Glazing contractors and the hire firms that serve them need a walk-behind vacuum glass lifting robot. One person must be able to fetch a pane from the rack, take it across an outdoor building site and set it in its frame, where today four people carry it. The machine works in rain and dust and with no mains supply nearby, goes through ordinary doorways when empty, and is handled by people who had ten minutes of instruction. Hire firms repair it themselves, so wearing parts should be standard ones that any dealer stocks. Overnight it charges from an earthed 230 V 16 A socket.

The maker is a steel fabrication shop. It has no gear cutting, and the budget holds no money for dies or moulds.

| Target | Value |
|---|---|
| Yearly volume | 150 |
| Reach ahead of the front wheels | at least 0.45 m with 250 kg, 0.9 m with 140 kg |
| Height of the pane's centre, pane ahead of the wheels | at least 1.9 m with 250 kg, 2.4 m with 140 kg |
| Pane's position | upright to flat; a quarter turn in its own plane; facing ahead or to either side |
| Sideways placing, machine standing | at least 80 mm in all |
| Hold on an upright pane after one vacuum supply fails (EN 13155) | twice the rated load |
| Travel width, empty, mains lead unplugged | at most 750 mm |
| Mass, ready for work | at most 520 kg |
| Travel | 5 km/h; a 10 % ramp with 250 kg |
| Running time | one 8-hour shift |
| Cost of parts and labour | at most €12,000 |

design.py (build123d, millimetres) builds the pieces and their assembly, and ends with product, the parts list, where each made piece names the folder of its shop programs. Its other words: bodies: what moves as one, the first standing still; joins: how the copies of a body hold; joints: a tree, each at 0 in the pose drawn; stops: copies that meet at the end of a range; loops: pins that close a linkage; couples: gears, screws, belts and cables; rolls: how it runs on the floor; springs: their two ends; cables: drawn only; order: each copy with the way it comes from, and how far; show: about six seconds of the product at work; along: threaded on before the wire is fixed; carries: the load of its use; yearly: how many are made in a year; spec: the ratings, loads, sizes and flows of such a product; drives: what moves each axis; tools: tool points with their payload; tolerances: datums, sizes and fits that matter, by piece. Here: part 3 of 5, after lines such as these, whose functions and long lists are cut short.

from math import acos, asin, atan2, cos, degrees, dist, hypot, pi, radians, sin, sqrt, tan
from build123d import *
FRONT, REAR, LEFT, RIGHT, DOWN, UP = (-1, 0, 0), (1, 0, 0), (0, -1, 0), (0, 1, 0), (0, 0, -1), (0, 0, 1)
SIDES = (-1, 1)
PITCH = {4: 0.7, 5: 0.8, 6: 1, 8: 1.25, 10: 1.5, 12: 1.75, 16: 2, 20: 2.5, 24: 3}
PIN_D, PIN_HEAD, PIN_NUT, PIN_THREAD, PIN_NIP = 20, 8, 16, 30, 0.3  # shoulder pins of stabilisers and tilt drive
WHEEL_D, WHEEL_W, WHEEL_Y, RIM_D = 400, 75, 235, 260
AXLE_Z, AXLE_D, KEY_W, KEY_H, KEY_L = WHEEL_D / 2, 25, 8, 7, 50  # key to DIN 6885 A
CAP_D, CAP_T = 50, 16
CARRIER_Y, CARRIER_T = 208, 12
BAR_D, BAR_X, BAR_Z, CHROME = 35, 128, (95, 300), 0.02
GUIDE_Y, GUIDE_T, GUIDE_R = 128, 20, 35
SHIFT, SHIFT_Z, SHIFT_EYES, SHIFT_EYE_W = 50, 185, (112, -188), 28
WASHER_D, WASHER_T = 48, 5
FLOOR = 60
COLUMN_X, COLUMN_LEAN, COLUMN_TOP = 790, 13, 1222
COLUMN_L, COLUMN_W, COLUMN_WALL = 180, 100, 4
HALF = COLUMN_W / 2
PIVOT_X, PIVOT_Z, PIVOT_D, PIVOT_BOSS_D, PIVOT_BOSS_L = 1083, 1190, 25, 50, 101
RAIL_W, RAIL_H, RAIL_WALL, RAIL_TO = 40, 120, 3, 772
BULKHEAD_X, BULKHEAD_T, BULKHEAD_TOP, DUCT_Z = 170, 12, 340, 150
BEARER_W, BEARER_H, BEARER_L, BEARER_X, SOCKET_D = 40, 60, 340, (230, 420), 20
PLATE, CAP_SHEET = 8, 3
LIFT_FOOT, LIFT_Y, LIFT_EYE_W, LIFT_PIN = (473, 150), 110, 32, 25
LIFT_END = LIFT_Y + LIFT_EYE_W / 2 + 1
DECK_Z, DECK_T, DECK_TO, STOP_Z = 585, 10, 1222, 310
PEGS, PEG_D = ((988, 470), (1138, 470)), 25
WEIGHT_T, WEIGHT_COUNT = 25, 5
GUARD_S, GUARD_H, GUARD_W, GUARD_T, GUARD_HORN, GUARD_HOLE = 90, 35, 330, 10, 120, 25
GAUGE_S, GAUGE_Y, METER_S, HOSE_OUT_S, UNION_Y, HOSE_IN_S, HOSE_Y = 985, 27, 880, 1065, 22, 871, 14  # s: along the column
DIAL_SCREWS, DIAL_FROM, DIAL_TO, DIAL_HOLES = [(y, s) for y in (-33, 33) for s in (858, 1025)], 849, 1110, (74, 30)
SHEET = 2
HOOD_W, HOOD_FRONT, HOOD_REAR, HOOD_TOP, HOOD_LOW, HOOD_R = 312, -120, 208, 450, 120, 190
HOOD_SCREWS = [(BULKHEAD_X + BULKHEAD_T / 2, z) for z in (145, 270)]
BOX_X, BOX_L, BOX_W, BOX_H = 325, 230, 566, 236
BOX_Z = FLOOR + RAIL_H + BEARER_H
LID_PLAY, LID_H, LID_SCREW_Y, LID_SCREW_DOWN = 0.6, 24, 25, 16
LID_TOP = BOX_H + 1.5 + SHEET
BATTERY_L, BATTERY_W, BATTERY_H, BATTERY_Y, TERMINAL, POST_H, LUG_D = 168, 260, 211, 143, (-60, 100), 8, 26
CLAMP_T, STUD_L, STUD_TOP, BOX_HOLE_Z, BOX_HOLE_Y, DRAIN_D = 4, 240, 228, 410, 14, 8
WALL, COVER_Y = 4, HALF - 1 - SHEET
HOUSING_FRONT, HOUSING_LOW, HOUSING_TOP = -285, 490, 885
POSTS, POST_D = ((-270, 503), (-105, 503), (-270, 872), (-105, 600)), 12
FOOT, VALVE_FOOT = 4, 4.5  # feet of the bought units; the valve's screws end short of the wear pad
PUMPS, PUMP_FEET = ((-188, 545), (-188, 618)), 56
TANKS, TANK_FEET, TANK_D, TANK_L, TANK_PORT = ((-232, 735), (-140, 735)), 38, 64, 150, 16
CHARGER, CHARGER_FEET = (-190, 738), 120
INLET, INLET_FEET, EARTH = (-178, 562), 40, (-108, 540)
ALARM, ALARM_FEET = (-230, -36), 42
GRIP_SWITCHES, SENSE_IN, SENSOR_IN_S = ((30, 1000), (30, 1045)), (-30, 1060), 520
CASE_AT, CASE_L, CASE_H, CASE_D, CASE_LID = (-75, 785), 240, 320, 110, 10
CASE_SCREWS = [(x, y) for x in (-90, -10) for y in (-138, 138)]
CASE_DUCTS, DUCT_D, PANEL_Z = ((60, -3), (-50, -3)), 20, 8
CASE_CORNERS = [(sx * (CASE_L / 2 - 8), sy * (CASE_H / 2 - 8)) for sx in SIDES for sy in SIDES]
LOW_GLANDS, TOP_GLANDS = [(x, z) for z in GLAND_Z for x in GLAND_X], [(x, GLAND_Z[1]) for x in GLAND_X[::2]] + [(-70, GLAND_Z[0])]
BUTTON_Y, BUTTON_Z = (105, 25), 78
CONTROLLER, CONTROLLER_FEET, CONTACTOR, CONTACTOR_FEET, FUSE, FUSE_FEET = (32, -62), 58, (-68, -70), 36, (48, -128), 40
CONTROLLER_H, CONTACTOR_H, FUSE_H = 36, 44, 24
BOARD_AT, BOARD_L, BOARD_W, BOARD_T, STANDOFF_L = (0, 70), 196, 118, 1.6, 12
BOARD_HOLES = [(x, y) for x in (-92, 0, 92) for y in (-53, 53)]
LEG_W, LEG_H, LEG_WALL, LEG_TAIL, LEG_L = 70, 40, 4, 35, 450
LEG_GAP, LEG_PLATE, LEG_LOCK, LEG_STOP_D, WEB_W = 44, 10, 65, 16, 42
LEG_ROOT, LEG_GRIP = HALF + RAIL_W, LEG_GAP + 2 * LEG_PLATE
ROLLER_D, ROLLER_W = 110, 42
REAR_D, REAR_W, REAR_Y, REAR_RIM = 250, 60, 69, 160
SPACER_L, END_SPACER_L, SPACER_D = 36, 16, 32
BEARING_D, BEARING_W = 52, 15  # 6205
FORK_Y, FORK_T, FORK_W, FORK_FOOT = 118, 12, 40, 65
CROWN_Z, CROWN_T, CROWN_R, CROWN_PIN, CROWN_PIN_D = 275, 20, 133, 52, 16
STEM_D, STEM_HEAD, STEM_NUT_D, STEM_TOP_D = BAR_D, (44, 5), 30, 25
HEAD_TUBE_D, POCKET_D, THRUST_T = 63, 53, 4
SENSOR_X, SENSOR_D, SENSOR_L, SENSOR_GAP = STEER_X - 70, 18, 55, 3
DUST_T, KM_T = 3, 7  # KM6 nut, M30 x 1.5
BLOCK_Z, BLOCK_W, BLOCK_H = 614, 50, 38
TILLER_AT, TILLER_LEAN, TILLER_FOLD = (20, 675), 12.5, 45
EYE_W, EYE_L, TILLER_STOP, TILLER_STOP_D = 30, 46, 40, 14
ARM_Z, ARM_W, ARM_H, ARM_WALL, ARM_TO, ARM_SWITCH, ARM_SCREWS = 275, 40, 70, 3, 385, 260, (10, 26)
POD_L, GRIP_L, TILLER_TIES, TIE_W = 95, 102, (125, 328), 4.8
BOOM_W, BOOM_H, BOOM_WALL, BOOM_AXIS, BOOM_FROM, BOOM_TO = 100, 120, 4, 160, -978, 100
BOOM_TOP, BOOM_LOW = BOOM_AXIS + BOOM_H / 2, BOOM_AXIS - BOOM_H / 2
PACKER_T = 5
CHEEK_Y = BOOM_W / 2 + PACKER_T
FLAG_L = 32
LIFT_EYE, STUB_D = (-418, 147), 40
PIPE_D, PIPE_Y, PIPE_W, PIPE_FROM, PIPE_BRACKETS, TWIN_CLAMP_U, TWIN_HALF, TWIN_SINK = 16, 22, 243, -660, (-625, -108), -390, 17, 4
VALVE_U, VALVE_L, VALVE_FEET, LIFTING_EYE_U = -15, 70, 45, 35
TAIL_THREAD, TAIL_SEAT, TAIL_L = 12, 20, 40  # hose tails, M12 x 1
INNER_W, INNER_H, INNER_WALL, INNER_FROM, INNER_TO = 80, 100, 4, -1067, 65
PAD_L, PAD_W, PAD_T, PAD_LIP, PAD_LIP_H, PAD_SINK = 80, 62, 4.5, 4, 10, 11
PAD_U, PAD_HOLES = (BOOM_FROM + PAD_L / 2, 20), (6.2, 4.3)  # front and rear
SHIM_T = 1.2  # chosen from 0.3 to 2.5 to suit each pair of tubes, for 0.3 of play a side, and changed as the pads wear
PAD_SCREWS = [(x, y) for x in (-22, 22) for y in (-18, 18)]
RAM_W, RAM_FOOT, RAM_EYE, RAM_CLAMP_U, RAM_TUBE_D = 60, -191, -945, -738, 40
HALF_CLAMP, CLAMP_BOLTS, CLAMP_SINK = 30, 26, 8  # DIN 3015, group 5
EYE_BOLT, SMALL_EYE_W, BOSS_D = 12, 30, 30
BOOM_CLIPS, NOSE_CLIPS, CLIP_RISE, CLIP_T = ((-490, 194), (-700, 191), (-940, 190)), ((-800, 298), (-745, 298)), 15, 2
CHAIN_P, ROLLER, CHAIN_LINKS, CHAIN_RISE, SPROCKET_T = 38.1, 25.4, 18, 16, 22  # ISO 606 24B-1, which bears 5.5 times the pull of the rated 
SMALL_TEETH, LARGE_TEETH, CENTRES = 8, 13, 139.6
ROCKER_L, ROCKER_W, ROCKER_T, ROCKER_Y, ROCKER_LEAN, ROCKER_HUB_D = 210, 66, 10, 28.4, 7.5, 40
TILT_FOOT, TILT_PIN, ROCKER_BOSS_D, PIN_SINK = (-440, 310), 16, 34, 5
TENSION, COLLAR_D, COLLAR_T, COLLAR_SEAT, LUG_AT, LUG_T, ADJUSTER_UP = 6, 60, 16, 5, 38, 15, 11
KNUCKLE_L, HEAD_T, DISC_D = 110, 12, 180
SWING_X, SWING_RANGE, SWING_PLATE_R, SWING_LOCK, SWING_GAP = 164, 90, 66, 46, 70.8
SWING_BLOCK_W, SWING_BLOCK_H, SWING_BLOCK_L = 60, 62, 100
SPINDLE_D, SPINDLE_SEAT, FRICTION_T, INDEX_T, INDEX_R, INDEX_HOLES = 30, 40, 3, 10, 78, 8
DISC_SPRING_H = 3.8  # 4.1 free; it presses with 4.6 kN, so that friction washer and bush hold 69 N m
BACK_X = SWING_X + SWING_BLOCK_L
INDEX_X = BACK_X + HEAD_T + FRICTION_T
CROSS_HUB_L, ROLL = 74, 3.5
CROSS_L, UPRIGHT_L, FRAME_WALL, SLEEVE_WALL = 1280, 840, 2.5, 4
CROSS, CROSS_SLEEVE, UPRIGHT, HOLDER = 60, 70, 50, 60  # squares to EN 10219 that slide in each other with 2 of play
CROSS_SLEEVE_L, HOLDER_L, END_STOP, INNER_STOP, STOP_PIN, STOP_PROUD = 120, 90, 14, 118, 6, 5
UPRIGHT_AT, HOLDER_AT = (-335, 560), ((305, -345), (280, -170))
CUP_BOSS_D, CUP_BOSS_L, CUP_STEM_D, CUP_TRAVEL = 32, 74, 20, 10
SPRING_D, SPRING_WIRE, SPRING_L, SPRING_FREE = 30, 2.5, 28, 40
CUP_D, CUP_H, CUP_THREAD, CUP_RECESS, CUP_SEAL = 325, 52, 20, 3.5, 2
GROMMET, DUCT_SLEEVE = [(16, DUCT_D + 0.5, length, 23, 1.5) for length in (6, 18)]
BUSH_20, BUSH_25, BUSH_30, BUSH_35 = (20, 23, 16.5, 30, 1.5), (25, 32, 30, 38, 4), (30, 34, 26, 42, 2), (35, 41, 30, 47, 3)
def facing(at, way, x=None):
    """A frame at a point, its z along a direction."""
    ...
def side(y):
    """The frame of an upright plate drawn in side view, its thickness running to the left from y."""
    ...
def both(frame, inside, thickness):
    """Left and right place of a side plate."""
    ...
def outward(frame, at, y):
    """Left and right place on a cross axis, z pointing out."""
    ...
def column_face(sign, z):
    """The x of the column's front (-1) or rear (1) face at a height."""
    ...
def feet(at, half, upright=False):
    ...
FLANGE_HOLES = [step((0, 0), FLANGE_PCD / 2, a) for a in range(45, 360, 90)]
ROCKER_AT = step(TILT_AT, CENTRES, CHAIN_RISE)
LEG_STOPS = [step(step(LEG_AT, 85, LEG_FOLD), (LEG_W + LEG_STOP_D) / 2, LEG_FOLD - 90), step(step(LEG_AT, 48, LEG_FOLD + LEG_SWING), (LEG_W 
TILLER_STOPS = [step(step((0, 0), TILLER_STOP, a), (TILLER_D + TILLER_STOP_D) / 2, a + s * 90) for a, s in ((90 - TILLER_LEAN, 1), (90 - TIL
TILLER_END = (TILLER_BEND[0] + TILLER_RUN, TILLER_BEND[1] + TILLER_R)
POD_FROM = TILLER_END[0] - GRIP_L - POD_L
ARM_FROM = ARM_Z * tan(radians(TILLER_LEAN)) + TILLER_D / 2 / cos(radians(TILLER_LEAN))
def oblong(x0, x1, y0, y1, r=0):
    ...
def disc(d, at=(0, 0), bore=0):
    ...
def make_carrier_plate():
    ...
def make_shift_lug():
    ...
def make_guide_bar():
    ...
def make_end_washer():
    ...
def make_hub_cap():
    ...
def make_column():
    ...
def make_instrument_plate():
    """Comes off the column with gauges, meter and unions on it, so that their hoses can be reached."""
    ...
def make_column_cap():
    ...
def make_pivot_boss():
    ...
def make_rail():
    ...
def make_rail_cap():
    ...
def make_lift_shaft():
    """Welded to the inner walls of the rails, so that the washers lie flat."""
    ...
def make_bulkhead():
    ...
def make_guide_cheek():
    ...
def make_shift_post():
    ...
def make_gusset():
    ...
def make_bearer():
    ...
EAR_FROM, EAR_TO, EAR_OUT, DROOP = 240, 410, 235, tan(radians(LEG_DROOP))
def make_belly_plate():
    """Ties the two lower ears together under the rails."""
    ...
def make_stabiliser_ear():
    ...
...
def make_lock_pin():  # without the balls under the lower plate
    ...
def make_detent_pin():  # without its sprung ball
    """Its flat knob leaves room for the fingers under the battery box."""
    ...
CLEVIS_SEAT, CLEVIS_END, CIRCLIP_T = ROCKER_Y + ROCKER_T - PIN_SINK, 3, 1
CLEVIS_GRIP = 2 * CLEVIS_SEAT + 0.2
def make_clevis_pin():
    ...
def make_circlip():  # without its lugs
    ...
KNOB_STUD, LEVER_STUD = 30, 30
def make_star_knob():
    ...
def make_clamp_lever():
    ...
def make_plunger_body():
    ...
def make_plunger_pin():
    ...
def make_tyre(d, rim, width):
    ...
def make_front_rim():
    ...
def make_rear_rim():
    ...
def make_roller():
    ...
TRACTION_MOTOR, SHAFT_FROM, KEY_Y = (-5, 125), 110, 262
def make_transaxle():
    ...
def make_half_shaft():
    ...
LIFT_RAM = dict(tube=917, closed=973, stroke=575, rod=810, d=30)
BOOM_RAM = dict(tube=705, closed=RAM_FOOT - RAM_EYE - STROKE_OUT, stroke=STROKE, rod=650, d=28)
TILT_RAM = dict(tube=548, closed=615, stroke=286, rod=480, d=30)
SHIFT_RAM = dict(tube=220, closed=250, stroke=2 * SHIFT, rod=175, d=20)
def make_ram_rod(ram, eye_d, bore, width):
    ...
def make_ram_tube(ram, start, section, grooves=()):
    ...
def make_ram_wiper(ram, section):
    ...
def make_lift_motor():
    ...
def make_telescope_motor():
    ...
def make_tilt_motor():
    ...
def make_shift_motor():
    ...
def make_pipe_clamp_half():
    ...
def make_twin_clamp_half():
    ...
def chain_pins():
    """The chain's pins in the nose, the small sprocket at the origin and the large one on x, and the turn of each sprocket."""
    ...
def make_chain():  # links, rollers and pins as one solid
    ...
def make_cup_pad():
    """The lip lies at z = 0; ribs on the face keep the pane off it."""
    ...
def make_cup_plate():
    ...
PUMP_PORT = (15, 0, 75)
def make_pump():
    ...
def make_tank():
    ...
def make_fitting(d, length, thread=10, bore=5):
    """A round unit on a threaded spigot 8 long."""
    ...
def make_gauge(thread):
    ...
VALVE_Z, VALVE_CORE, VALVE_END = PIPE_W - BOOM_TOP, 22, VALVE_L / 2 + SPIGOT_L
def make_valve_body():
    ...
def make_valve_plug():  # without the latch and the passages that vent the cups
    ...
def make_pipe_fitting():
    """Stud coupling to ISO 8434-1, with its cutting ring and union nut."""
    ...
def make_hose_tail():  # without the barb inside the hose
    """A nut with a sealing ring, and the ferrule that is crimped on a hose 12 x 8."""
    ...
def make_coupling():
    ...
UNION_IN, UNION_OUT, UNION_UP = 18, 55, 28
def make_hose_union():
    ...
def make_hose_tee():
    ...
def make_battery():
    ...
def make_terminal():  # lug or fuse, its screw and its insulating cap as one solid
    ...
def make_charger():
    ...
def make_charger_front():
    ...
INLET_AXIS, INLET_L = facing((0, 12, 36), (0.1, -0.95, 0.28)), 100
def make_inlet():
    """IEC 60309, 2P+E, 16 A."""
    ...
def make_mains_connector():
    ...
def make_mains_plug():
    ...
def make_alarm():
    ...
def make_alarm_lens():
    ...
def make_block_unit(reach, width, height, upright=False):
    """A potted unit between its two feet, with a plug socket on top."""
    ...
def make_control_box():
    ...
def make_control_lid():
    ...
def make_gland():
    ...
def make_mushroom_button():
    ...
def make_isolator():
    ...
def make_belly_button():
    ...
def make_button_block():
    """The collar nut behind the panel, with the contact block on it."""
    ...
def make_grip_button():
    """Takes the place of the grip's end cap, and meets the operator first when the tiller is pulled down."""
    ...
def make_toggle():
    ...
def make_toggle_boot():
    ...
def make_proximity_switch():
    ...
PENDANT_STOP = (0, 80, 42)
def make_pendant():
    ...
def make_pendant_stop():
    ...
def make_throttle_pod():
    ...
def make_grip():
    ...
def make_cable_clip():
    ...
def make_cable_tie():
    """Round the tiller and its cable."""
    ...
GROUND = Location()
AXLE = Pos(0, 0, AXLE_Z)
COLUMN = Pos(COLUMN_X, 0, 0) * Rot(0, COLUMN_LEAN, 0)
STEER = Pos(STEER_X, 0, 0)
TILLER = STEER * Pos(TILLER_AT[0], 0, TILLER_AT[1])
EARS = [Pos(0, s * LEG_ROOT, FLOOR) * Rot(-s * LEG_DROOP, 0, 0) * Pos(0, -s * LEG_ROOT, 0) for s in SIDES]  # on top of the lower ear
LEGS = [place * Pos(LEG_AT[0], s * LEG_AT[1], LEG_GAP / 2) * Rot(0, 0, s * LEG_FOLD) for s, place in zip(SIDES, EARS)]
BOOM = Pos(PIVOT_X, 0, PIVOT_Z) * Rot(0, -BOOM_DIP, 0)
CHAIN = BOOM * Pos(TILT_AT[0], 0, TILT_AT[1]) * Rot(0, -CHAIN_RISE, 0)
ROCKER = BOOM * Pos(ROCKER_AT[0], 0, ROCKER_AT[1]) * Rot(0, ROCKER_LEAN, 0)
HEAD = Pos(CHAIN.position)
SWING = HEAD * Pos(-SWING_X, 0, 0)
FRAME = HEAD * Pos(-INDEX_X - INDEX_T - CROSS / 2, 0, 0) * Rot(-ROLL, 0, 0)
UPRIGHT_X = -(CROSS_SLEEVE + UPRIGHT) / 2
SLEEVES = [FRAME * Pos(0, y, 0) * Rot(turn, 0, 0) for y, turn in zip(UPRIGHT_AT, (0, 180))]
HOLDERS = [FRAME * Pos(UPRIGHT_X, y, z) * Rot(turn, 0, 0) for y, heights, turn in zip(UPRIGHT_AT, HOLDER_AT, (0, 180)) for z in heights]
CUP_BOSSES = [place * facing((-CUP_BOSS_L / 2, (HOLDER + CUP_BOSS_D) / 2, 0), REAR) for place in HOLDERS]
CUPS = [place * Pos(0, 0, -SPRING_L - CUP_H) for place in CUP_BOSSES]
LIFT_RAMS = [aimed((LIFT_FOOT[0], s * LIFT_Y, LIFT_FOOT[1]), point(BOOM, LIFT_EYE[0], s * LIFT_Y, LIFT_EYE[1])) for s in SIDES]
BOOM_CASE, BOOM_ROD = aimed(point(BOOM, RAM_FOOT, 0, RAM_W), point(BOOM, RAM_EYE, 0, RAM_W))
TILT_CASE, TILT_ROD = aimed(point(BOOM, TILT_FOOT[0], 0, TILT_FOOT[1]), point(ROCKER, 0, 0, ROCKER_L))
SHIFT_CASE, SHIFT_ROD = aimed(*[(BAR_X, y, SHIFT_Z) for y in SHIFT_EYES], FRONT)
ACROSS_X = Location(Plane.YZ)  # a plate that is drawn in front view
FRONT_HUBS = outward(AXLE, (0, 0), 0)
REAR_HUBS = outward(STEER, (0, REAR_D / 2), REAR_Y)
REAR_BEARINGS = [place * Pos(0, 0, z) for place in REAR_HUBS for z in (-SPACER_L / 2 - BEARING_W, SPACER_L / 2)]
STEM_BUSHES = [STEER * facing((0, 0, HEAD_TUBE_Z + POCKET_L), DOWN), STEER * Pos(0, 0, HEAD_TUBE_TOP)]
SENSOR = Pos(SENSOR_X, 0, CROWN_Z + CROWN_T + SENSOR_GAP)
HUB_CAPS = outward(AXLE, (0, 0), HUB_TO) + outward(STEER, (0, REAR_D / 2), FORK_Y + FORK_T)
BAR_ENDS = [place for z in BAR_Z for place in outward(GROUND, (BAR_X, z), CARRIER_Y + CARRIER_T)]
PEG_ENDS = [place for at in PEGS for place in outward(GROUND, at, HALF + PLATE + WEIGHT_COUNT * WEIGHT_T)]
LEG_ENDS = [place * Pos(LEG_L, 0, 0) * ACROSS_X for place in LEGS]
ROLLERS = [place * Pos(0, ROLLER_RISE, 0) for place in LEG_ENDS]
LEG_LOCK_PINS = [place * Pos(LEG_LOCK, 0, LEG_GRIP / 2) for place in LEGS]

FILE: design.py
END_WASHERS = BAR_ENDS + PEG_ENDS + outward(GROUND, LIFT_FOOT, LIFT_END) + outward(BOOM, LIFT_EYE, LIFT_END) + [place * Pos(0, 0, PLATE + ROLLER_W + 1) for place in ROLLERS]
STUDS = [Pos(x, s * BATTERY_Y, BOX_Z) for s in SIDES for x in BEARER_X]
LID_SCREWS = [facing((BOX_X + s * LID_L / 2, t * LID_SCREW_Y, BOX_Z + LID_TOP - LID_SCREW_DOWN), (s, 0, 0)) for s in SIDES for t in SIDES]
BATTERIES = [Pos(BOX_X, s * BATTERY_Y, BOX_Z + SHEET) for s in SIDES]
BATTERY_POSTS = [place * Pos(TERMINAL[0], s * TERMINAL[1], BATTERY_H + POST_H) for place in BATTERIES for s in SIDES]
GUARD_SCREWS = [COLUMN * facing((COLUMN_L / 2, s * GUARD_HOLE, GUARD_S + GUARD_H / 2), REAR) for s in SIDES]
FRONT_PADS = [BOOM * place * Pos(0, 0, -BOOM_WALL - SHIM_T) for place in pad_places(PAD_U[0], BOOM_W / 2, BOOM_H / 2)]  # between pad and shim, z pointing out
REAR_PADS = [BOOM * place * Pos(0, 0, SHIM_T) for place in pad_places(PAD_U[1], INNER_W / 2, INNER_H / 2)]
CLIPS = [BOOM * facing((u, -BOOM_W / 2, w), LEFT) for u, w in BOOM_CLIPS] + [BOOM * facing((u, -INNER_W / 2 - PLATE, w), LEFT) for u, w in NOSE_CLIPS]
VALVE = BOOM * Pos(VALVE_U, 0, BOOM_TOP)
PIPE_FITTINGS = [VALVE * facing((-VALVE_L / 2, s * PIPE_Y, VALVE_Z), FRONT, RIGHT) * Rot(0, 0, 30) for s in SIDES]
COUPLINGS = [BOOM * facing((PIPE_FROM, s * PIPE_Y, PIPE_W), FRONT) for s in SIDES]
NOSE_Y = INNER_W / 2 + PLATE
EYE_SEATS = [outward(BOOM, (RAM_FOOT, RAM_W), CHEEK_Y + PLATE), outward(BOOM, (RAM_EYE, RAM_W), NOSE_Y), outward(TILLER, (0, 0), BLOCK_W / 2 + PLATE)]
EYE_HEADS, EYE_NUTS = [[seats[k] * Pos(0, 0, PLAIN_WASHER[EYE_BOLT][2]) for seats in EYE_SEATS] for k in (0, 1)]
PIN_ENDS = [place * Pos(0, 0, LEG_GRIP / 2) for place in LEGS] + [outward(BOOM, at, NOSE_Y)[1] for at in (ROCKER_AT, TILT_FOOT)]
ADJUSTERS = [CHAIN * facing((0, s * (NOSE_Y + ADJUSTER_UP + 1), 0), REAR) for s in SIDES]
CLAMP_BOSSES = [place * Rot(0, 45, 0) * Pos(0, 0, corner(CROSS_SLEEVE, SLEEVE_WALL)) for place in SLEEVES] + [place * facing((HOLDER / 2, 0, 0), REAR) for place in HOLDERS]
KNOBS = [place * Rot(0, 45, 0) * Pos(0, 0, corner(CROSS, FRAME_WALL) + KNOB_STUD) for place in SLEEVES] + [place * facing((UPRIGHT / 2 + KNOB_STUD, 0, 0), REAR) for place in HOLDERS]
ROCKER_PIN = ROCKER * facing((0, CLEVIS_GRIP + CLEVIS_END + CIRCLIP_T + 0.1 - CLEVIS_SEAT, ROCKER_L), LEFT)
SPINDLE_NOSE = HEAD * facing((-INDEX_X - CROSS_HUB_L, 0, 0), FRONT)
PLUNGER = HEAD * facing((-BACK_X, 0, -INDEX_R), REAR)
RED_TEE, BLUE_TEE = Pos(-356, -190, 879) * Rot(0, 0, 20), Pos(-335, -190, 1019) * Rot(0, 0, 60)


def inside_housing(at):
    return COLUMN * facing((at[0], WALL - HALF, at[1]), RIGHT, FRONT)


def outside_housing(at):
    return COLUMN * facing((at[0], -HALF, at[1]), LEFT)


CASE = COLUMN * facing((CASE_AT[0], HALF, CASE_AT[1]), RIGHT, FRONT)
PANEL = CASE * Pos(0, 0, PANEL_Z + WALL)
BOARD = CASE * Pos(*BOARD_AT, PANEL_Z + STANDOFF_L)
GLANDS = [CASE * facing((x, s * CASE_H / 2, z), (0, s, 0)) for s, places in ((-1, LOW_GLANDS), (1, TOP_GLANDS)) for x, z in places]
BUTTONS = [CASE * facing((-CASE_L / 2, y, BUTTON_Z), FRONT) for y in BUTTON_Y]
PENDANT = CASE * Pos(-55, 0, CASE_D + CASE_LID)
TANK_PORTS = [[inside_housing(at) * facing((s * TANK_PORT, TANK_L / 2, TANK_D / 2 + 2), RIGHT) for at in TANKS] for s in SIDES]
CHECK_VALVES = [inside_housing(at) * facing(PUMP_PORT, FRONT) for at in PUMPS]
DIALS = COLUMN * Pos(COLUMN_L / 2 + PLATE, 0, 0)
GAUGES = [DIALS * facing((0, s * GAUGE_Y, GAUGE_S), REAR) for s in SIDES]
METER = DIALS * facing((0, 0, METER_S), REAR)
ALARM_AT = COLUMN * Pos(*ALARM, HOUSING_TOP + WALL)
GRIP_SENSORS = [COLUMN * facing((a, HALF, s), RIGHT) for a, s in GRIP_SWITCHES]
UNIONS = [DIALS * facing((0, s * UNION_Y, HOSE_OUT_S), REAR) for s in SIDES]
CUP_TAILS = [place * Pos(0, 0, CUP_BOSS_L + STEM_NUT + SPIGOT_L - TAIL_THREAD) for place in CUP_BOSSES]
VALVE_TAILS = [VALVE * facing((VALVE_END - TAIL_THREAD, s * PIPE_Y, VALVE_Z), REAR) for s in SIDES]
UNION_TAILS = [place * facing((UNION_UP - TAIL_THREAD, 0, UNION_OUT), REAR) for place in UNIONS]
CONNECTOR = outside_housing(INLET) * INLET_AXIS * Pos(0, 0, INLET_L)
MAINS_PLUG = facing((735, -330, 228), (0.35, 0, -1))
POD = TILLER * facing((POD_FROM, 0, TILLER_END[1]), REAR, UP)
TILLER_SHAFT = TILLER * Rot(0, TILLER_LEAN, 0)
SWITCH_ARM = TILLER * Pos(0, 0, ARM_Z)
ARM_END, TOGGLE = SWITCH_ARM * facing((ARM_TO, 0, 0), REAR), SWITCH_ARM * Pos(ARM_SWITCH, 0, ARM_H / 2)
GROMMETS = ([facing((BOX_X + BOX_L / 2, s * BOX_HOLE_Y, BOX_HOLE_Z), REAR) for s in SIDES] + [COLUMN * facing((-COLUMN_L / 2, s * HOSE_Y, HOSE_IN_S), FRONT) for s in SIDES]
            + [SWITCH_ARM * facing((ARM_FROM + 40, 0, -ARM_H / 2), DOWN), COLUMN * facing((SENSE_IN[0], HALF, SENSE_IN[1]), RIGHT), COLUMN * facing((COLUMN_L / 2, 0, SENSOR_IN_S), REAR)])
UNITS = [*[(inside_housing(at), PUMP_FEET, False) for at in PUMPS], *[(inside_housing(at), TANK_FEET, False) for at in TANKS],
         (outside_housing(CHARGER), CHARGER_FEET, True), (outside_housing(INLET), INLET_FEET, False), (ALARM_AT, ALARM_FEET, False),
         (PANEL * Pos(*CONTROLLER), CONTROLLER_FEET, False), (PANEL * Pos(*CONTACTOR), CONTACTOR_FEET, True), (PANEL * Pos(*FUSE), FUSE_FEET, False),
         (VALVE * Pos(0, 0, VALVE_FOOT - FOOT), VALVE_FEET, False)]


def at_each(places, piece):
    return [place * piece for place in places]


def raised(places, z):
    return [place * Pos(0, 0, z) for place in places]


if __name__ == "__main__":
    lift_cases, lift_rods = zip(*LIFT_RAMS)
    lift_section, tilt_section, shift_section = oblong(-25, 25, -27, 27, 9), oblong(-26, 26, -24, 24, 8), disc(36)
    _, small_turn, large_turn = chain_pins()
    assembly = Compound(children=[
        AXLE * make_transaxle(),  # Transaxle
        *at_each(FRONT_HUBS, make_half_shaft()),  # Half shaft
        *at_each(both(GROUND, CARRIER_Y, CARRIER_T), make_carrier_plate()),  # Carrier plate
        Pos(BAR_X + SHIFT_EYE_W / 2, 0, SHIFT_Z) * ACROSS_X * make_shift_lug(),  # Shift lug
        *at_each([facing((BAR_X, -CARRIER_Y - CARRIER_T, z), RIGHT) for z in BAR_Z], make_guide_bar()),  # Guide bar
        *at_each([facing((x, s * (CARRIER_Y + CARRIER_T), AXLE_Z + z), (0, s, 0)) for s in SIDES for x, z in FLANGE_HOLES], make_hex_bolt(8, 25)),  # Flange screw, thread lock
        *at_each(raised(FRONT_HUBS, WHEEL_Y + WHEEL_W / 2), make_front_rim()),  # Front rim
        *at_each(raised(FRONT_HUBS, WHEEL_Y + WHEEL_W / 2), make_tyre(WHEEL_D, RIM_D, WHEEL_W)),  # Front tyre
        *at_each([place * facing((0, AXLE_D / 2 - 4, KEY_Y), RIGHT) for place in FRONT_HUBS], make_key()),  # Wheel key
        *at_each(HUB_CAPS, make_hub_cap()),  # Hub cap
        *at_each(raised(HUB_CAPS, CAP_T), make_countersunk_screw(10, 35)),  # Hub screw, thread lock
        *at_each(END_WASHERS, make_end_washer()),  # End washer
        *at_each(raised(END_WASHERS, WASHER_T), make_button_screw(10, 25)),  # End screw, thread lock
        SHIFT_CASE * make_shift_motor(),  # Shift motor
        SHIFT_CASE * make_ram_tube(SHIFT_RAM, 65, shift_section),  # Shift tube
        SHIFT_CASE * make_ram_wiper(SHIFT_RAM, shift_section),  # Shift wiper
        SHIFT_ROD * make_ram_rod(SHIFT_RAM, 28, EYE_BOLT + 0.2, SHIFT_EYE_W),  # Shift rod
        *at_each([facing((BAR_X - SHIFT_EYE_W / 2, y, SHIFT_Z), FRONT) for y in SHIFT_EYES], make_hex_bolt(12, 45)),  # Shift screw, thread lock

        COLUMN * make_column(),  # Column
        Pos(column_face(0, COLUMN_TOP), 0, COLUMN_TOP) * make_column_cap(),  # Column cap
        facing((PIVOT_X, -PIVOT_BOSS_L / 2, PIVOT_Z), RIGHT) * make_pivot_boss(),  # Pivot boss
        *at_each(both(GROUND, HALF - PLATE, PLATE), make_gusset()),  # Gusset
        *at_each([Pos(0, s * (HALF + RAIL_W / 2), 0) for s in SIDES], make_rail()),  # Rail
        *at_each([facing((RAIL_TO, s * (HALF + RAIL_W / 2), FLOOR + RAIL_H / 2), REAR) for s in SIDES], make_rail_cap()),  # Rail cap
        facing((LIFT_FOOT[0], -LIFT_END, LIFT_FOOT[1]), RIGHT) * make_lift_shaft(),  # Lift shaft
        Pos(BULKHEAD_X, 0, 0) * ACROSS_X * make_bulkhead(),  # Bulkhead
        *at_each([place for z in BAR_Z for place in both(Pos(BAR_X, 0, z), GUIDE_Y, GUIDE_T)], make_guide_cheek()),  # Guide cheek
        facing((BULKHEAD_X, SHIFT_EYES[0], SHIFT_Z), FRONT) * make_shift_post(),  # Shift post
        *at_each([Pos(x, 0, BOX_Z) for x in BEARER_X], make_bearer()),  # Bearer
        Pos(0, 0, FLOOR - LEG_PLATE) * make_belly_plate(),  # Belly plate
        *at_each([place for z in (LEG_GAP, -LEG_PLATE) for place in (EARS[0] * Pos(0, 0, z + LEG_PLATE) * Rot(180, 0, 0), EARS[1] * Pos(0, 0, z))], make_stabiliser_ear()),  # Stabiliser ear
        *at_each([Pos(x - s * PLATE / 2, s * LEG_ROOT, 0) * Rot(0, 0, 90 - 90 * s) * ACROSS_X for s in SIDES for x in (EAR_FROM + PLATE / 2, EAR_TO - PLATE / 2)], make_stabiliser_web()),  # Stabiliser web
        *at_each([place * Pos(x, s * y, -LEG_PLATE) for s, place in zip(SIDES, EARS) for x, y in LEG_STOPS], make_stabiliser_stop()),  # Stabiliser stop
        Pos(0, 0, STOP_Z) * make_steering_stop(),  # Steering stop
        *at_each(both(GROUND, HALF, PLATE), make_rear_plate()),  # Rear plate
        Pos(0, 0, DECK_Z) * make_deck(),  # Deck
        STEER * Pos(0, 0, HEAD_TUBE_Z) * make_head_tube(),  # Head tube
        *at_each([place for at in PEGS for place in outward(GROUND, at, HALF)], make_weight_peg()),  # Weight peg
        COLUMN * Pos(0, 0, HOUSING_LOW - WALL) * make_housing_floor(),  # Housing floor
        COLUMN * make_pump_housing(),  # Pump housing
        COLUMN * Pos(0, 0, HOUSING_TOP) * make_housing_roof(),  # Housing roof
        *at_each([inside_housing(at) for at in POSTS], make_cover_post()),  # Cover post
        *at_each([place for z in BAR_Z for place in outward(GROUND, (BAR_X, z), GUIDE_Y + GUIDE_T)] + STEM_BUSHES, make_bush(*BUSH_35)),  # Guide bush
        *at_each(outward(GROUND, (PIVOT_X, PIVOT_Z), PIVOT_BOSS_L / 2) + [SWING * facing((0, 0, s * SWING_BLOCK_H / 2), (0, 0, s)) for s in SIDES], make_bush(*BUSH_25)),  # Pivot bush
        COLUMN * Pos(COLUMN_L / 2, 0, GUARD_S) * ACROSS_X * make_toe_guard(),  # Toe guard
        *at_each(GUARD_SCREWS, make_rivet_nut(8, COLUMN_WALL)),  # Guard rivet nut
        *at_each(raised(GUARD_SCREWS, GUARD_T), make_hex_bolt(8, 25)),  # Guard screw
        *at_each([place for k in range(WEIGHT_COUNT) for place in both(GROUND, HALF + PLATE + k * WEIGHT_T, WEIGHT_T)], make_counterweight()),  # Counterweight

        make_hood_skin(),  # Hood skin
        *at_each(both(GROUND, HOOD_W / 2 - SHEET, SHEET), make_hood_side()),  # Hood side
        *at_each([facing((x, s * HOOD_W / 2, z), (0, s, 0)) for s in SIDES for x, z in HOOD_SCREWS], make_button_screw(6, 12)),  # Hood screw
        Pos(BOX_X, 0, BOX_Z) * make_battery_tray(),  # Battery tray
        Pos(BOX_X - BOX_L / 2, 0, BOX_Z) * ACROSS_X * make_box_front(),  # Battery box front
        Pos(BOX_X + BOX_L / 2 - SHEET, 0, BOX_Z) * ACROSS_X * make_box_back(),  # Battery box back
        Pos(BOX_X, 0, BOX_Z + LID_TOP) * Rot(180, 0, 0) * make_battery_lid(),  # Battery lid
        *at_each(LID_SCREWS, make_button_screw(5, 16)),  # Lid screw, thread lock
        *at_each(raised(LID_SCREWS, -SHEET - LID_PLAY), make_rivet_nut(5, SHEET, LID_PLAY)),  # Lid rivet nut
        Pos(BOX_X, 0, BOX_Z + SHEET) * make_battery_frame(),  # Battery frame
        *at_each(BATTERIES, make_battery()),  # Battery
        *at_each(raised(BATTERIES, BATTERY_H), make_battery_clamp()),  # Battery clamp
        *at_each(raised(STUDS, STUD_TOP), make_stud(8, STUD_L)),  # Battery stud
        *at_each(raised(STUDS, SHEET + CLAMP_T) + raised(STUDS, -RAIL_WALL - NUT_H[8]), make_nut(8)),  # Stud nut
        *at_each(raised(STUDS, SHEET + BATTERY_H + CLAMP_T), make_nut(8, nylon=True)),  # Battery clamp nut
        *at_each(BATTERY_POSTS[:2] + BATTERY_POSTS[3:], make_terminal()),  # Battery terminal

        BATTERY_POSTS[2] * make_terminal(),  # Battery fuse

        *at_each(LEGS, make_stabiliser_arm()),  # Stabiliser arm
        *at_each(raised(LEGS, -LEG_H / 2), make_stabiliser_sleeve()),  # Stabiliser sleeve
        *at_each(LEG_ENDS, make_stabiliser_end()),  # Stabiliser end
        *at_each(ROLLERS, make_roller_stub()),  # Roller stub
        *at_each(raised(ROLLERS, PLATE + 0.5), make_roller()),  # Stabiliser roller
        *at_each([place * facing((0, 0, s * LEG_H / 2), (0, 0, s)) for place in LEGS for s in SIDES] + outward(ROCKER, (0, 0), ROCKER_HUB_L / 2), make_bush(*BUSH_20)),  # Small bush
        *at_each(raised(PIN_ENDS[:2], -LEG_GRIP - PIN_HEAD), make_stabiliser_pin()),  # Stabiliser pin
        *at_each(PIN_ENDS, make_ring(*HEAVY_WASHER)),  # Pivot washer
        *at_each(raised(PIN_ENDS, HEAVY_WASHER[2]), make_nut(PIN_NUT, nylon=True)),  # Pivot nut
        *at_each(LEG_LOCK_PINS, make_detent_pin()),  # Stabiliser lock pin
        SWING * Pos(-SWING_LOCK, 0, SWING_GRIP / 2) * make_lock_pin(),  # Lock pin

        STEER * Pos(0, 0, CROWN_Z) * make_fork_crown(),  # Fork crown
        *at_each(both(STEER, FORK_Y, FORK_T), make_fork_leg()),  # Fork leg
        STEER * Pos(0, 0, CROWN_Z - STEM_HEAD[1]) * make_steering_stem(),  # Steering stem
        STEER * Pos(CROWN_PIN, 0, CROWN_Z) * make_steering_stop_pin(),  # Steering stop pin
        STEER * Pos(0, 0, CROWN_Z + CROWN_T) * make_ring(STEM_D + 1, HEAD_TUBE_D - 1, THRUST_T),  # Thrust washer
        STEER * Pos(0, 0, HEAD_TUBE_Z) * make_stem_spring(),  # Stem spring
        SENSOR * make_proximity_switch(),  # Overload switch
        Pos(SENSOR_X, 0, STOP_Z + DECK_T) * make_nut(SENSOR_D, 4),  # Overload switch nut
        STEER * Pos(0, 0, DUST_Z) * make_dust_cap(),  # Dust cap
        STEER * Pos(0, 0, DUST_Z + DUST_T) * make_slotted_nut(),  # Stem nut
        STEER * facing((0, 0.5 - FORK_Y - FORK_T, REAR_D / 2), RIGHT) * make_rear_axle(),  # Rear axle
        *at_each(REAR_HUBS, make_rear_rim()),  # Rear rim
        *at_each(REAR_HUBS, make_tyre(REAR_D, REAR_RIM, REAR_W)),  # Rear tyre
        *at_each(REAR_BEARINGS, make_ring(AXLE_D, 33.6, BEARING_W)),  # Wheel bearing inner
        *at_each(REAR_BEARINGS, make_ring(34.2, BEARING_D, BEARING_W)),  # Wheel bearing outer
        *at_each(raised(REAR_HUBS, -SPACER_L / 2) + raised(REAR_HUBS, -REAR_Y), make_wheel_spacer()),  # Wheel spacer
        *at_each(raised(REAR_HUBS, SPACER_L / 2 + BEARING_W), make_end_spacer()),  # End spacer
        STEER * Pos(0, 0, BLOCK_Z) * make_tiller_block(),  # Tiller block
        *at_each(both(TILLER, BLOCK_W / 2, PLATE), make_tiller_lug()),  # Tiller lug
        *at_each([TILLER * facing((x, -BLOCK_W / 2 - PLATE, z), RIGHT) for x, z in TILLER_STOPS], make_tiller_stop()),  # Tiller stop
        STEER * facing((-BLOCK_W / 2, 0, BLOCK_Z + BLOCK_H / 2), FRONT) * make_hex_bolt(10, 65, 26),  # Stem bolt
        STEER * facing((BLOCK_W / 2, 0, BLOCK_Z + BLOCK_H / 2), REAR) * make_nut(10, nylon=True),  # Stem bolt nut
        TILLER_SHAFT * side(0) * make_tiller_eye(),  # Tiller eye
        TILLER * make_tiller(),  # Tiller
        SWITCH_ARM * make_switch_arm(),  # Switch arm
        ARM_END * make_switch_arm_end(),  # Switch arm end
        SWITCH_ARM * Pos(ARM_TO, 0, ARM_WALL - ARM_H / 2) * make_switch_arm_tongue(),  # Switch arm tongue
        *at_each([SWITCH_ARM * facing((ARM_TO - back, 0, -ARM_H / 2), DOWN) for back in ARM_SCREWS], make_button_screw(5, 10)),  # Switch arm screw
        *at_each(outward(TILLER, (0, 0), EYE_L / 2), make_ring(12.5, 30, (BLOCK_W - EYE_L) / 2)),  # Tiller friction washer
        EYE_HEADS[2] * make_hex_bolt(EYE_BOLT, 90, 30),  # Tiller bolt
        POD * make_throttle_pod(),  # Throttle pod
        POD * Pos(0, 0, POD_L) * make_grip(),  # Tiller grip
        POD * Pos(0, 0, POD_L + GRIP_L) * make_grip_button(),  # Grip belly button
        *at_each([TILLER_SHAFT * Pos(0, 0, z) for z in TILLER_TIES], make_cable_tie()),  # Cable tie
        TOGGLE * make_toggle(),  # Speed switch
        TOGGLE * make_toggle_boot(),  # Speed switch boot
        ARM_END * Pos(0, 0, WASHER_T) * make_belly_button(),  # Belly button
        ARM_END * make_button_block(),  # Belly button block

        BOOM * make_outer_boom(),  # Outer boom
        BOOM * facing((BOOM_TO, 0, BOOM_AXIS), REAR) * make_boom_cap(),  # Boom cap
        *at_each(both(BOOM, BOOM_W / 2, PACKER_T), make_cheek_packer()),  # Cheek packer
        *at_each(both(BOOM, CHEEK_Y, PLATE), make_boom_cheek()),  # Boom cheek
        *at_each(outward(BOOM, (RAM_FOOT, RAM_W), SMALL_EYE_W / 2 + 0.5), make_cheek_boss()),  # Cheek boss
        *at_each(both(BOOM * Pos(LIFT_EYE[0], 0, LIFT_EYE[1]), BOOM_W / 2, PLATE), make_lift_pad()),  # Lift pad
        *at_each(outward(BOOM, LIFT_EYE, BOOM_W / 2), make_lift_stub()),  # Lift stub
        *at_each([BOOM * Pos(u, 0, BOOM_TOP) * ACROSS_X for u in PIPE_BRACKETS], make_pipe_bracket()),  # Pipe bracket
        *at_each([BOOM * facing((PIPE_FROM, s * PIPE_Y, PIPE_W), REAR) for s in SIDES], make_vacuum_pipe()),  # Vacuum pipe
        BOOM * Pos(TWIN_CLAMP_U, 0, BOOM_TOP) * make_twin_clamp_plate(),  # Twin clamp plate
        *at_each([BOOM * facing((TWIN_CLAMP_U, 0, PIPE_W), to) for to in (DOWN, UP)], make_twin_clamp_half()),  # Twin clamp
        BOOM * Pos(TWIN_CLAMP_U, 0, PIPE_W + TWIN_HALF - TWIN_SINK) * make_cap_screw(6, 35),  # Twin clamp screw
        *at_each(both(BOOM * Pos(LIFTING_EYE_U, 0, BOOM_TOP - 4), BOOM_W / 2, PLATE), make_lifting_eye()),  # Lifting eye
        BOOM * Pos(RAM_CLAMP_U, 0, RAM_W + HALF_CLAMP) * make_clamp_plate(),  # Clamp plate
        BOOM * facing((0, -CHEEK_Y - 2 * PLATE, 0), RIGHT) * make_pivot_pin(),  # Pivot pin
        BOOM * side(-CHEEK_Y - PLATE) * make_pin_flag(),  # Pin flag
        BOOM * facing((0, -CHEEK_Y - 2 * PLATE, FLAG_L), LEFT) * make_button_screw(8, 16),  # Flag screw, thread lock
        *at_each([place * Pos(0, 0, -PAD_T) * Rot(0, 0, 90) for place in FRONT_PADS], make_front_wear_pad()),  # Front wear pad
        *at_each(REAR_PADS, make_rear_wear_pad()),  # Rear wear pad
        *at_each(FRONT_PADS + raised(REAR_PADS, -SHIM_T), make_pad_shim()),  # Pad shim
        *at_each([place * Pos(*at, SHIM_T + BOOM_WALL) for place in FRONT_PADS for at in PAD_SCREWS], make_button_screw(6, 8)),  # Front pad screw, thread lock
        *at_each([place * Pos(*at, PAD_T - PAD_SINK / 2 + 1.12 * 4) for place in REAR_PADS for at in PAD_SCREWS], make_countersunk_screw(4, 10)),  # Rear pad screw, thread lock
        *at_each(lift_cases, make_lift_motor()),  # Lift motor
        *at_each(lift_cases, make_ram_tube(LIFT_RAM, 150, lift_section, [(-25, -9), (-25, 9)])),  # Lift tube
        *at_each(lift_cases, make_ram_wiper(LIFT_RAM, lift_section)),  # Lift wiper
        *at_each(lift_rods, make_ram_rod(LIFT_RAM, 46, LIFT_PIN + 0.1, LIFT_EYE_W)),  # Lift rod
        *at_each(outward(GROUND, LIFT_FOOT, HALF + RAIL_W), make_ring(*PLAIN_WASHER[24])),  # Lift washer
        BOOM_CASE * make_telescope_motor(),  # Telescope motor
        BOOM_CASE * make_ram_tube(BOOM_RAM, 80, disc(RAM_TUBE_D)),  # Telescope tube
        BOOM_CASE * make_ram_wiper(BOOM_RAM, disc(RAM_TUBE_D)),  # Telescope wiper
        BOOM_ROD * make_ram_rod(BOOM_RAM, BOSS_D, EYE_BOLT + 0.2, SMALL_EYE_W),  # Telescope rod
        *at_each([BOOM * facing((RAM_CLAMP_U, 0, RAM_W), to) for to in (UP, DOWN)], make_pipe_clamp_half()),  # Tube clamp
        *at_each([BOOM * facing((RAM_CLAMP_U, s * CLAMP_BOLTS, RAM_W - HALF_CLAMP + CLAMP_SINK), DOWN) for s in SIDES], make_cap_screw(6, 60)),  # Tube clamp screw
        EYE_HEADS[0] * make_hex_bolt(EYE_BOLT, 150, 36),  # Telescope bolt
        EYE_HEADS[1] * make_hex_bolt(EYE_BOLT, 120, 30),  # Nose bolt
        ROCKER_PIN * make_clevis_pin(),  # Clevis pin
        ROCKER_PIN * Pos(0, 0, CLEVIS_END) * make_circlip(),  # Clevis clip
        *at_each(sum(EYE_SEATS, []), make_ring(*PLAIN_WASHER[EYE_BOLT])),  # Eye washer
        *at_each(EYE_NUTS, make_nut(EYE_BOLT, nylon=True)),  # Eye nut
        *at_each(CLIPS, make_cable_clip()),  # Cable clip
        *at_each([place * Pos(0, CLIP_RISE, CLIP_T) for place in CLIPS], make_button_screw(4, 6)),  # Clip screw

        BOOM * make_inner_boom(),  # Inner boom
        BOOM * facing((INNER_FROM, 0, BOOM_AXIS), FRONT) * make_inner_cap(),  # Inner boom cap
        *at_each(both(BOOM, INNER_W / 2, PLATE), make_nose_plate()),  # Nose plate
        *at_each(outward(BOOM, (RAM_EYE, RAM_W), SMALL_EYE_W / 2 + 0.5), make_nose_boss()),  # Nose boss
        *at_each(outward(BOOM, TILT_FOOT, SMALL_EYE_W / 2 + 0.5), make_tilt_boss()),  # Tilt boss
        *at_each([CHAIN * facing((LUG_AT, s * NOSE_Y, 0), REAR, (0, 0, -s)) for s in SIDES], make_tension_lug()),  # Tension lug
        CHAIN * facing((0, 0.2 - NOSE_Y - COLLAR_SEAT, 0), RIGHT) * make_tilt_shaft(),  # Tilt shaft
        *at_each(outward(CHAIN, (0, 0), NOSE_Y), make_tension_collar()),  # Tension collar
        *at_each(outward(CHAIN, (0, 0), NOSE_Y + COLLAR_T), make_hex_bolt(12, 30)),  # Collar screw, thread lock
        *at_each(raised(ADJUSTERS, COLLAR_D / 2 + 45), make_hex_bolt(12, 45)),  # Tension screw
        *at_each(raised(ADJUSTERS, LUG_AT + LUG_T), make_nut(12, 6)),  # Tension nut
        TILT_CASE * make_tilt_motor(),  # Tilt motor
        TILT_CASE * make_ram_tube(TILT_RAM, 115, tilt_section),  # Tilt tube
        TILT_CASE * make_ram_wiper(TILT_RAM, tilt_section),  # Tilt wiper
        TILT_ROD * make_ram_rod(TILT_RAM, 34, TILT_PIN + 0.2, SMALL_EYE_W),  # Tilt rod
        ROCKER * side(ROCKER_HUB_L / 2) * make_rocker_hub(),  # Rocker hub
        CHAIN * Pos(CENTRES, 0, 0) * side(SPROCKET_T / 2) * Rot(0, 0, large_turn) * make_rocker_sprocket(),  # Rocker sprocket
        *at_each(both(ROCKER, ROCKER_Y, ROCKER_T), make_rocker_plate()),  # Rocker plate
        *at_each(outward(ROCKER, (0, ROCKER_L), SMALL_EYE_W / 2 + 0.5), make_rocker_boss()),  # Rocker boss
        *at_each(raised(PIN_ENDS[2:], -2 * NOSE_Y - PIN_HEAD), make_tilt_pin()),  # Tilt pin
        CHAIN * side(0) * make_chain(),  # Tilt chain

        HEAD * side(KNUCKLE_HUB_L / 2) * make_knuckle_hub(),  # Knuckle hub
        CHAIN * side(SPROCKET_T / 2) * Rot(0, 0, small_turn) * make_knuckle_sprocket(),  # Knuckle sprocket
        *at_each(both(HEAD, KNUCKLE_HUB_L / 2 - PLATE, PLATE), make_knuckle_arm()),  # Knuckle arm
        HEAD * facing((-KNUCKLE_L, 0, 0), FRONT) * make_knuckle_flange(),  # Knuckle flange
        *at_each(raised([SWING], -SWING_GRIP / 2) + raised([SWING], SWING_GAP / 2), make_swing_plate()),  # Swing plate
        *at_each([HEAD * facing((-KNUCKLE_L - HEAD_T, s * 50, 0), FRONT) for s in SIDES], make_swing_stop()),  # Swing stop
        *at_each(outward(HEAD, (0, 0), KNUCKLE_HUB_L / 2) + [HEAD * facing((-INDEX_X, 0, 0), REAR), SPINDLE_NOSE], make_bush(*BUSH_30)),  # Hub bush
        SWING * make_swing_block(),  # Swing block
        HEAD * facing((-BACK_X, 0, 0), FRONT) * make_thrust_plate(),  # Thrust plate
        HEAD * facing((SPINDLE_SEAT - BACK_X, 0, 0), FRONT) * make_spindle(),  # Spindle
        SWING * Pos(SPINDLE_SEAT / 2 - SWING_BLOCK_L, 0, -30) * make_spring_pin(8, 60),  # Spring pin
        SWING * Pos(0, 0, -SWING_GRIP / 2 - PIN_HEAD) * make_swing_pin(),  # Swing pin
        SWING * Pos(0, 0, SWING_GRIP / 2) * make_ring(*PLAIN_WASHER[24]),  # Swing washer
        *at_each([SWING * Pos(0, 0, SWING_GRIP / 2 + 4), SPINDLE_NOSE * Pos(0, 0, BUSH_30[4] + 4 + DISC_SPRING_H)], make_nut(24, nylon=True)),  # Head nut
        HEAD * facing((-BACK_X - HEAD_T, 0, 0), FRONT) * make_friction_washer(),  # Friction washer
        SPINDLE_NOSE * Pos(0, 0, BUSH_30[4]) * make_ring(*PLAIN_WASHER[30]),  # Spindle washer
        SPINDLE_NOSE * Pos(0, 0, BUSH_30[4] + 4) * make_disc_spring(),  # Disc spring
        PLUNGER * make_plunger_body(),  # Index plunger
        PLUNGER * make_plunger_pin(),  # Index plunger pin

        FRAME * make_crossbar(),  # Crossbar
        FRAME * facing((CROSS / 2 + INDEX_T, 0, 0), FRONT) * make_crossbar_hub(),  # Crossbar hub
        FRAME * facing((CROSS / 2, 0, 0), REAR) * make_index_disc(),  # Index disc
        *at_each(outward(FRAME, (0, 0), CROSS_L / 2), make_tube_plug(CROSS)),  # Crossbar plug
        *at_each(SLEEVES, make_crossbar_sleeve()),  # Crossbar sleeve
        *at_each([place * Pos(UPRIGHT_X, 0, 0) for place in SLEEVES], make_upright()),  # Upright
        *at_each([place * facing((UPRIGHT_X, 0, s * UPRIGHT_L / 2), (0, 0, s)) for place in SLEEVES for s in SIDES], make_tube_plug(UPRIGHT)),  # Upright plug
        *at_each([FRAME * facing((-CROSS / 2 - STOP_PROUD, s * (CROSS_L / 2 - END_STOP), 0), REAR) for s in SIDES], make_spring_pin(STOP_PIN, CROSS + 2 * STOP_PROUD)),  # Crossbar stop pin
        *at_each([FRAME * facing((UPRIGHT_X - UPRIGHT / 2 - STOP_PROUD, y, s * z), REAR) for y in UPRIGHT_AT for s in (1, -1) for z in (INNER_STOP, UPRIGHT_L / 2 - END_STOP)],
                 make_spring_pin(STOP_PIN, UPRIGHT + 2 * STOP_PROUD)),  # Upright stop pin
        *at_each(HOLDERS, make_holder_sleeve()),  # Holder sleeve
        *at_each(CLAMP_BOSSES, make_clamp_boss()),  # Clamp boss
        *at_each(KNOBS[:3] + KNOBS[4:], make_star_knob()),  # Star knob
        KNOBS[3] * Rot(0, 0, 10) * make_clamp_lever(),  # Clamp lever
        *at_each(CUP_BOSSES, make_cup_boss()),  # Cup boss
        *at_each(raised(CUP_BOSSES, -SPRING_L - CUP_THREAD), make_cup_stem()),  # Cup stem
        *at_each(raised(CUP_BOSSES, -SPRING_L), make_cup_spring()),  # Cup spring
        *at_each(raised(CUP_BOSSES, CUP_BOSS_L), make_ring(*PLAIN_WASHER[16])),  # Cup washer
        *at_each(raised(CUP_BOSSES, CUP_BOSS_L + 3), make_nut(16, nylon=True)),  # Cup nut
        *at_each(raised(CUPS, CUP_H - CUP_THREAD - CUP_SEAL / 2), make_o_ring(9, 2.5)),  # Cup seal
        *at_each(CUPS, make_cup_plate()),  # Suction cup plate
        *at_each(CUPS, make_cup_pad()),  # Suction cup

        *at_each([inside_housing(at) for at in PUMPS], make_pump()),  # Vacuum pump
        *at_each(CHECK_VALVES, make_fitting(16, 40)),  # Check valve
        *at_each([inside_housing(at) for at in TANKS], make_tank()),  # Vacuum tank
        *at_each(TANK_PORTS[0], make_fitting(28, 34)),  # Vacuum filter
        *at_each(TANK_PORTS[1], make_fitting(24, 44, bore=0)),  # Vacuum switch
        *at_each(GRIP_SENSORS, make_fitting(24, 44, bore=0)),  # Low vacuum switch
        DIALS * Pos(-PLATE, 0, 0) * ACROSS_X * make_instrument_plate(),  # Instrument plate
        *at_each([DIALS * facing((0, *at), REAR) for at in DIAL_SCREWS], make_cap_screw(4, 12)),  # Instrument screw
        *at_each(GAUGES, make_gauge(10)),  # Vacuum gauge
        VALVE * make_valve_body(),  # Vacuum valve
        VALVE * Pos(0, 0, VALVE_Z) * make_valve_plug(),  # Vacuum valve lever
        *at_each(PIPE_FITTINGS, make_pipe_fitting()),  # Pipe fitting
        *at_each(COUPLINGS, make_coupling()),  # Hose coupling
        *at_each([RED_TEE, BLUE_TEE], make_hose_tee()),  # Hose tee
        *at_each(UNIONS, make_hose_union()),  # Hose union
        *at_each(raised(UNIONS, -2 * PLATE), make_nut(16, PLATE)),  # Union nut
        *at_each(CUP_TAILS + VALVE_TAILS + UNION_TAILS, make_hose_tail()),  # Hose tail
        COLUMN * side(COVER_Y + SHEET) * make_housing_cover(),  # Housing cover
        *at_each([COLUMN * facing((a, COVER_Y + SHEET, s), RIGHT) for a, s in POSTS], make_button_screw(5, 10)),  # Cover screw
        *at_each([place * Pos(*at, FOOT) for place, reach, upright in UNITS for at in feet((0, 0), reach, upright)], make_cap_screw(4, 8)),  # Unit screw

        outside_housing(CHARGER) * make_charger(),  # Charger
        outside_housing(CHARGER) * make_charger_front(),  # Charger front
        outside_housing(INLET) * make_inlet(),  # Mains inlet
        outside_housing(EARTH) * make_ring(4.3, 9, 2),  # Earth tag
        outside_housing(EARTH) * Pos(0, 0, 2) * make_button_screw(4, 6),  # Earth screw
        CONNECTOR * make_mains_connector(),  # Mains connector
        MAINS_PLUG * make_mains_plug(),  # Mains plug
        ALARM_AT * make_alarm(),  # Vacuum alarm
        ALARM_AT * make_alarm_lens(),  # Vacuum alarm lens
        METER * make_gauge(16),  # Battery meter
        CASE * make_control_box(),  # Control box
        CASE * Pos(0, 0, CASE_D) * make_control_lid(),  # Control box lid
        *at_each([CASE * Pos(*at, CASE_D + CASE_LID) for at in CASE_CORNERS], make_cap_screw(5, 20)),  # Control lid screw
        CASE * Pos(0, 0, PANEL_Z) * make_mounting_panel(),  # Mounting panel
        *at_each([CASE * Pos(*at) for at in CASE_SCREWS], make_rivet_nut(6, COLUMN_WALL)),  # Panel rivet nut
        *at_each([PANEL * Pos(*at) for at in CASE_SCREWS], make_cap_screw(6, 25)),  # Panel screw
        *at_each([BOARD * Pos(*at, -STANDOFF_L) for at in BOARD_HOLES], make_ring(4, 7.1, STANDOFF_L)),  # Standoff
        BOARD * make_driver_board(),  # Driver board
        *at_each([BOARD * Pos(*at, BOARD_T) for at in BOARD_HOLES], make_cap_screw(4, 8)),  # Board screw
        PANEL * Pos(*CONTROLLER) * make_block_unit(CONTROLLER_FEET, 84, CONTROLLER_H),  # Traction controller
        PANEL * Pos(*CONTACTOR) * make_block_unit(CONTACTOR_FEET, 50, CONTACTOR_H, True),  # Main contactor
        PANEL * Pos(*FUSE) * make_block_unit(FUSE_FEET, 28, FUSE_H),  # Fuse block
        *at_each(GLANDS, make_gland()),  # Cable gland
        *at_each(GROMMETS, make_bush(*GROMMET)),  # Grommet
        *at_each([PANEL * Pos(*at) for at in CASE_DUCTS], make_bush(*DUCT_SLEEVE)),  # Duct sleeve

        BUTTONS[0] * make_mushroom_button(),  # Emergency stop button
        BUTTONS[1] * make_isolator(),  # Isolator switch
        PENDANT * make_pendant(),  # Pendant
        PENDANT * Pos(*PENDANT_STOP) * make_pendant_stop(),  # Pendant stop button
    ])


# Pieces

YELLOW, RED, GALVANISED, BLACK, GREY, BRIGHT = "#dfa23c paint", "#a3182b paint", "zinc steel", "black plastic", "#3f4347 plastic", "stainless steel"
S355, S235 = "structural steel S355", "mild steel S235"
PIECES = {}


def made(material, finish, *names, **words):
    for name in names:
        PIECES[name] = {"folder": name.lower().replace(" ", "_"), "material": material, "finish": finish, **words}


def bought(what, name, finish=None, grams=None, **words):
    PIECES[name] = {"bought": what, **({"finish": finish} if finish else {}), **({"grams": grams} if grams else {}), **words}


def thread(male, d, start, end, pitch=None):
    """Along z, if start and end are heights."""
    start, end = [p if isinstance(p, tuple) else (0, 0, p) for p in (start, end)]
    return {"male": male, "d": d, "pitch": pitch or PITCH[d], "from": start, "to": end}


def bolt(name, d, length, threaded):
    bought(f"hexagon bolt ISO 4014 M{d} x {length}, 10.9", name, GALVANISED, material="bolt steel 23MnB4", threads=[thread(True, d, threaded - length, -length)])


def actuator(what, name, motor, tube, rod, grams):
    for part, finish, mass in zip(("motor", "tube", "wiper", "rod"), (motor, tube, BLACK, rod), grams):
        bought(what, f"{name} {part}", finish, mass, material={"tube": "aluminium 6063-T6", "rod": "stainless steel 304", "motor": "aluminium A380", "wiper": "PA6"}[part])
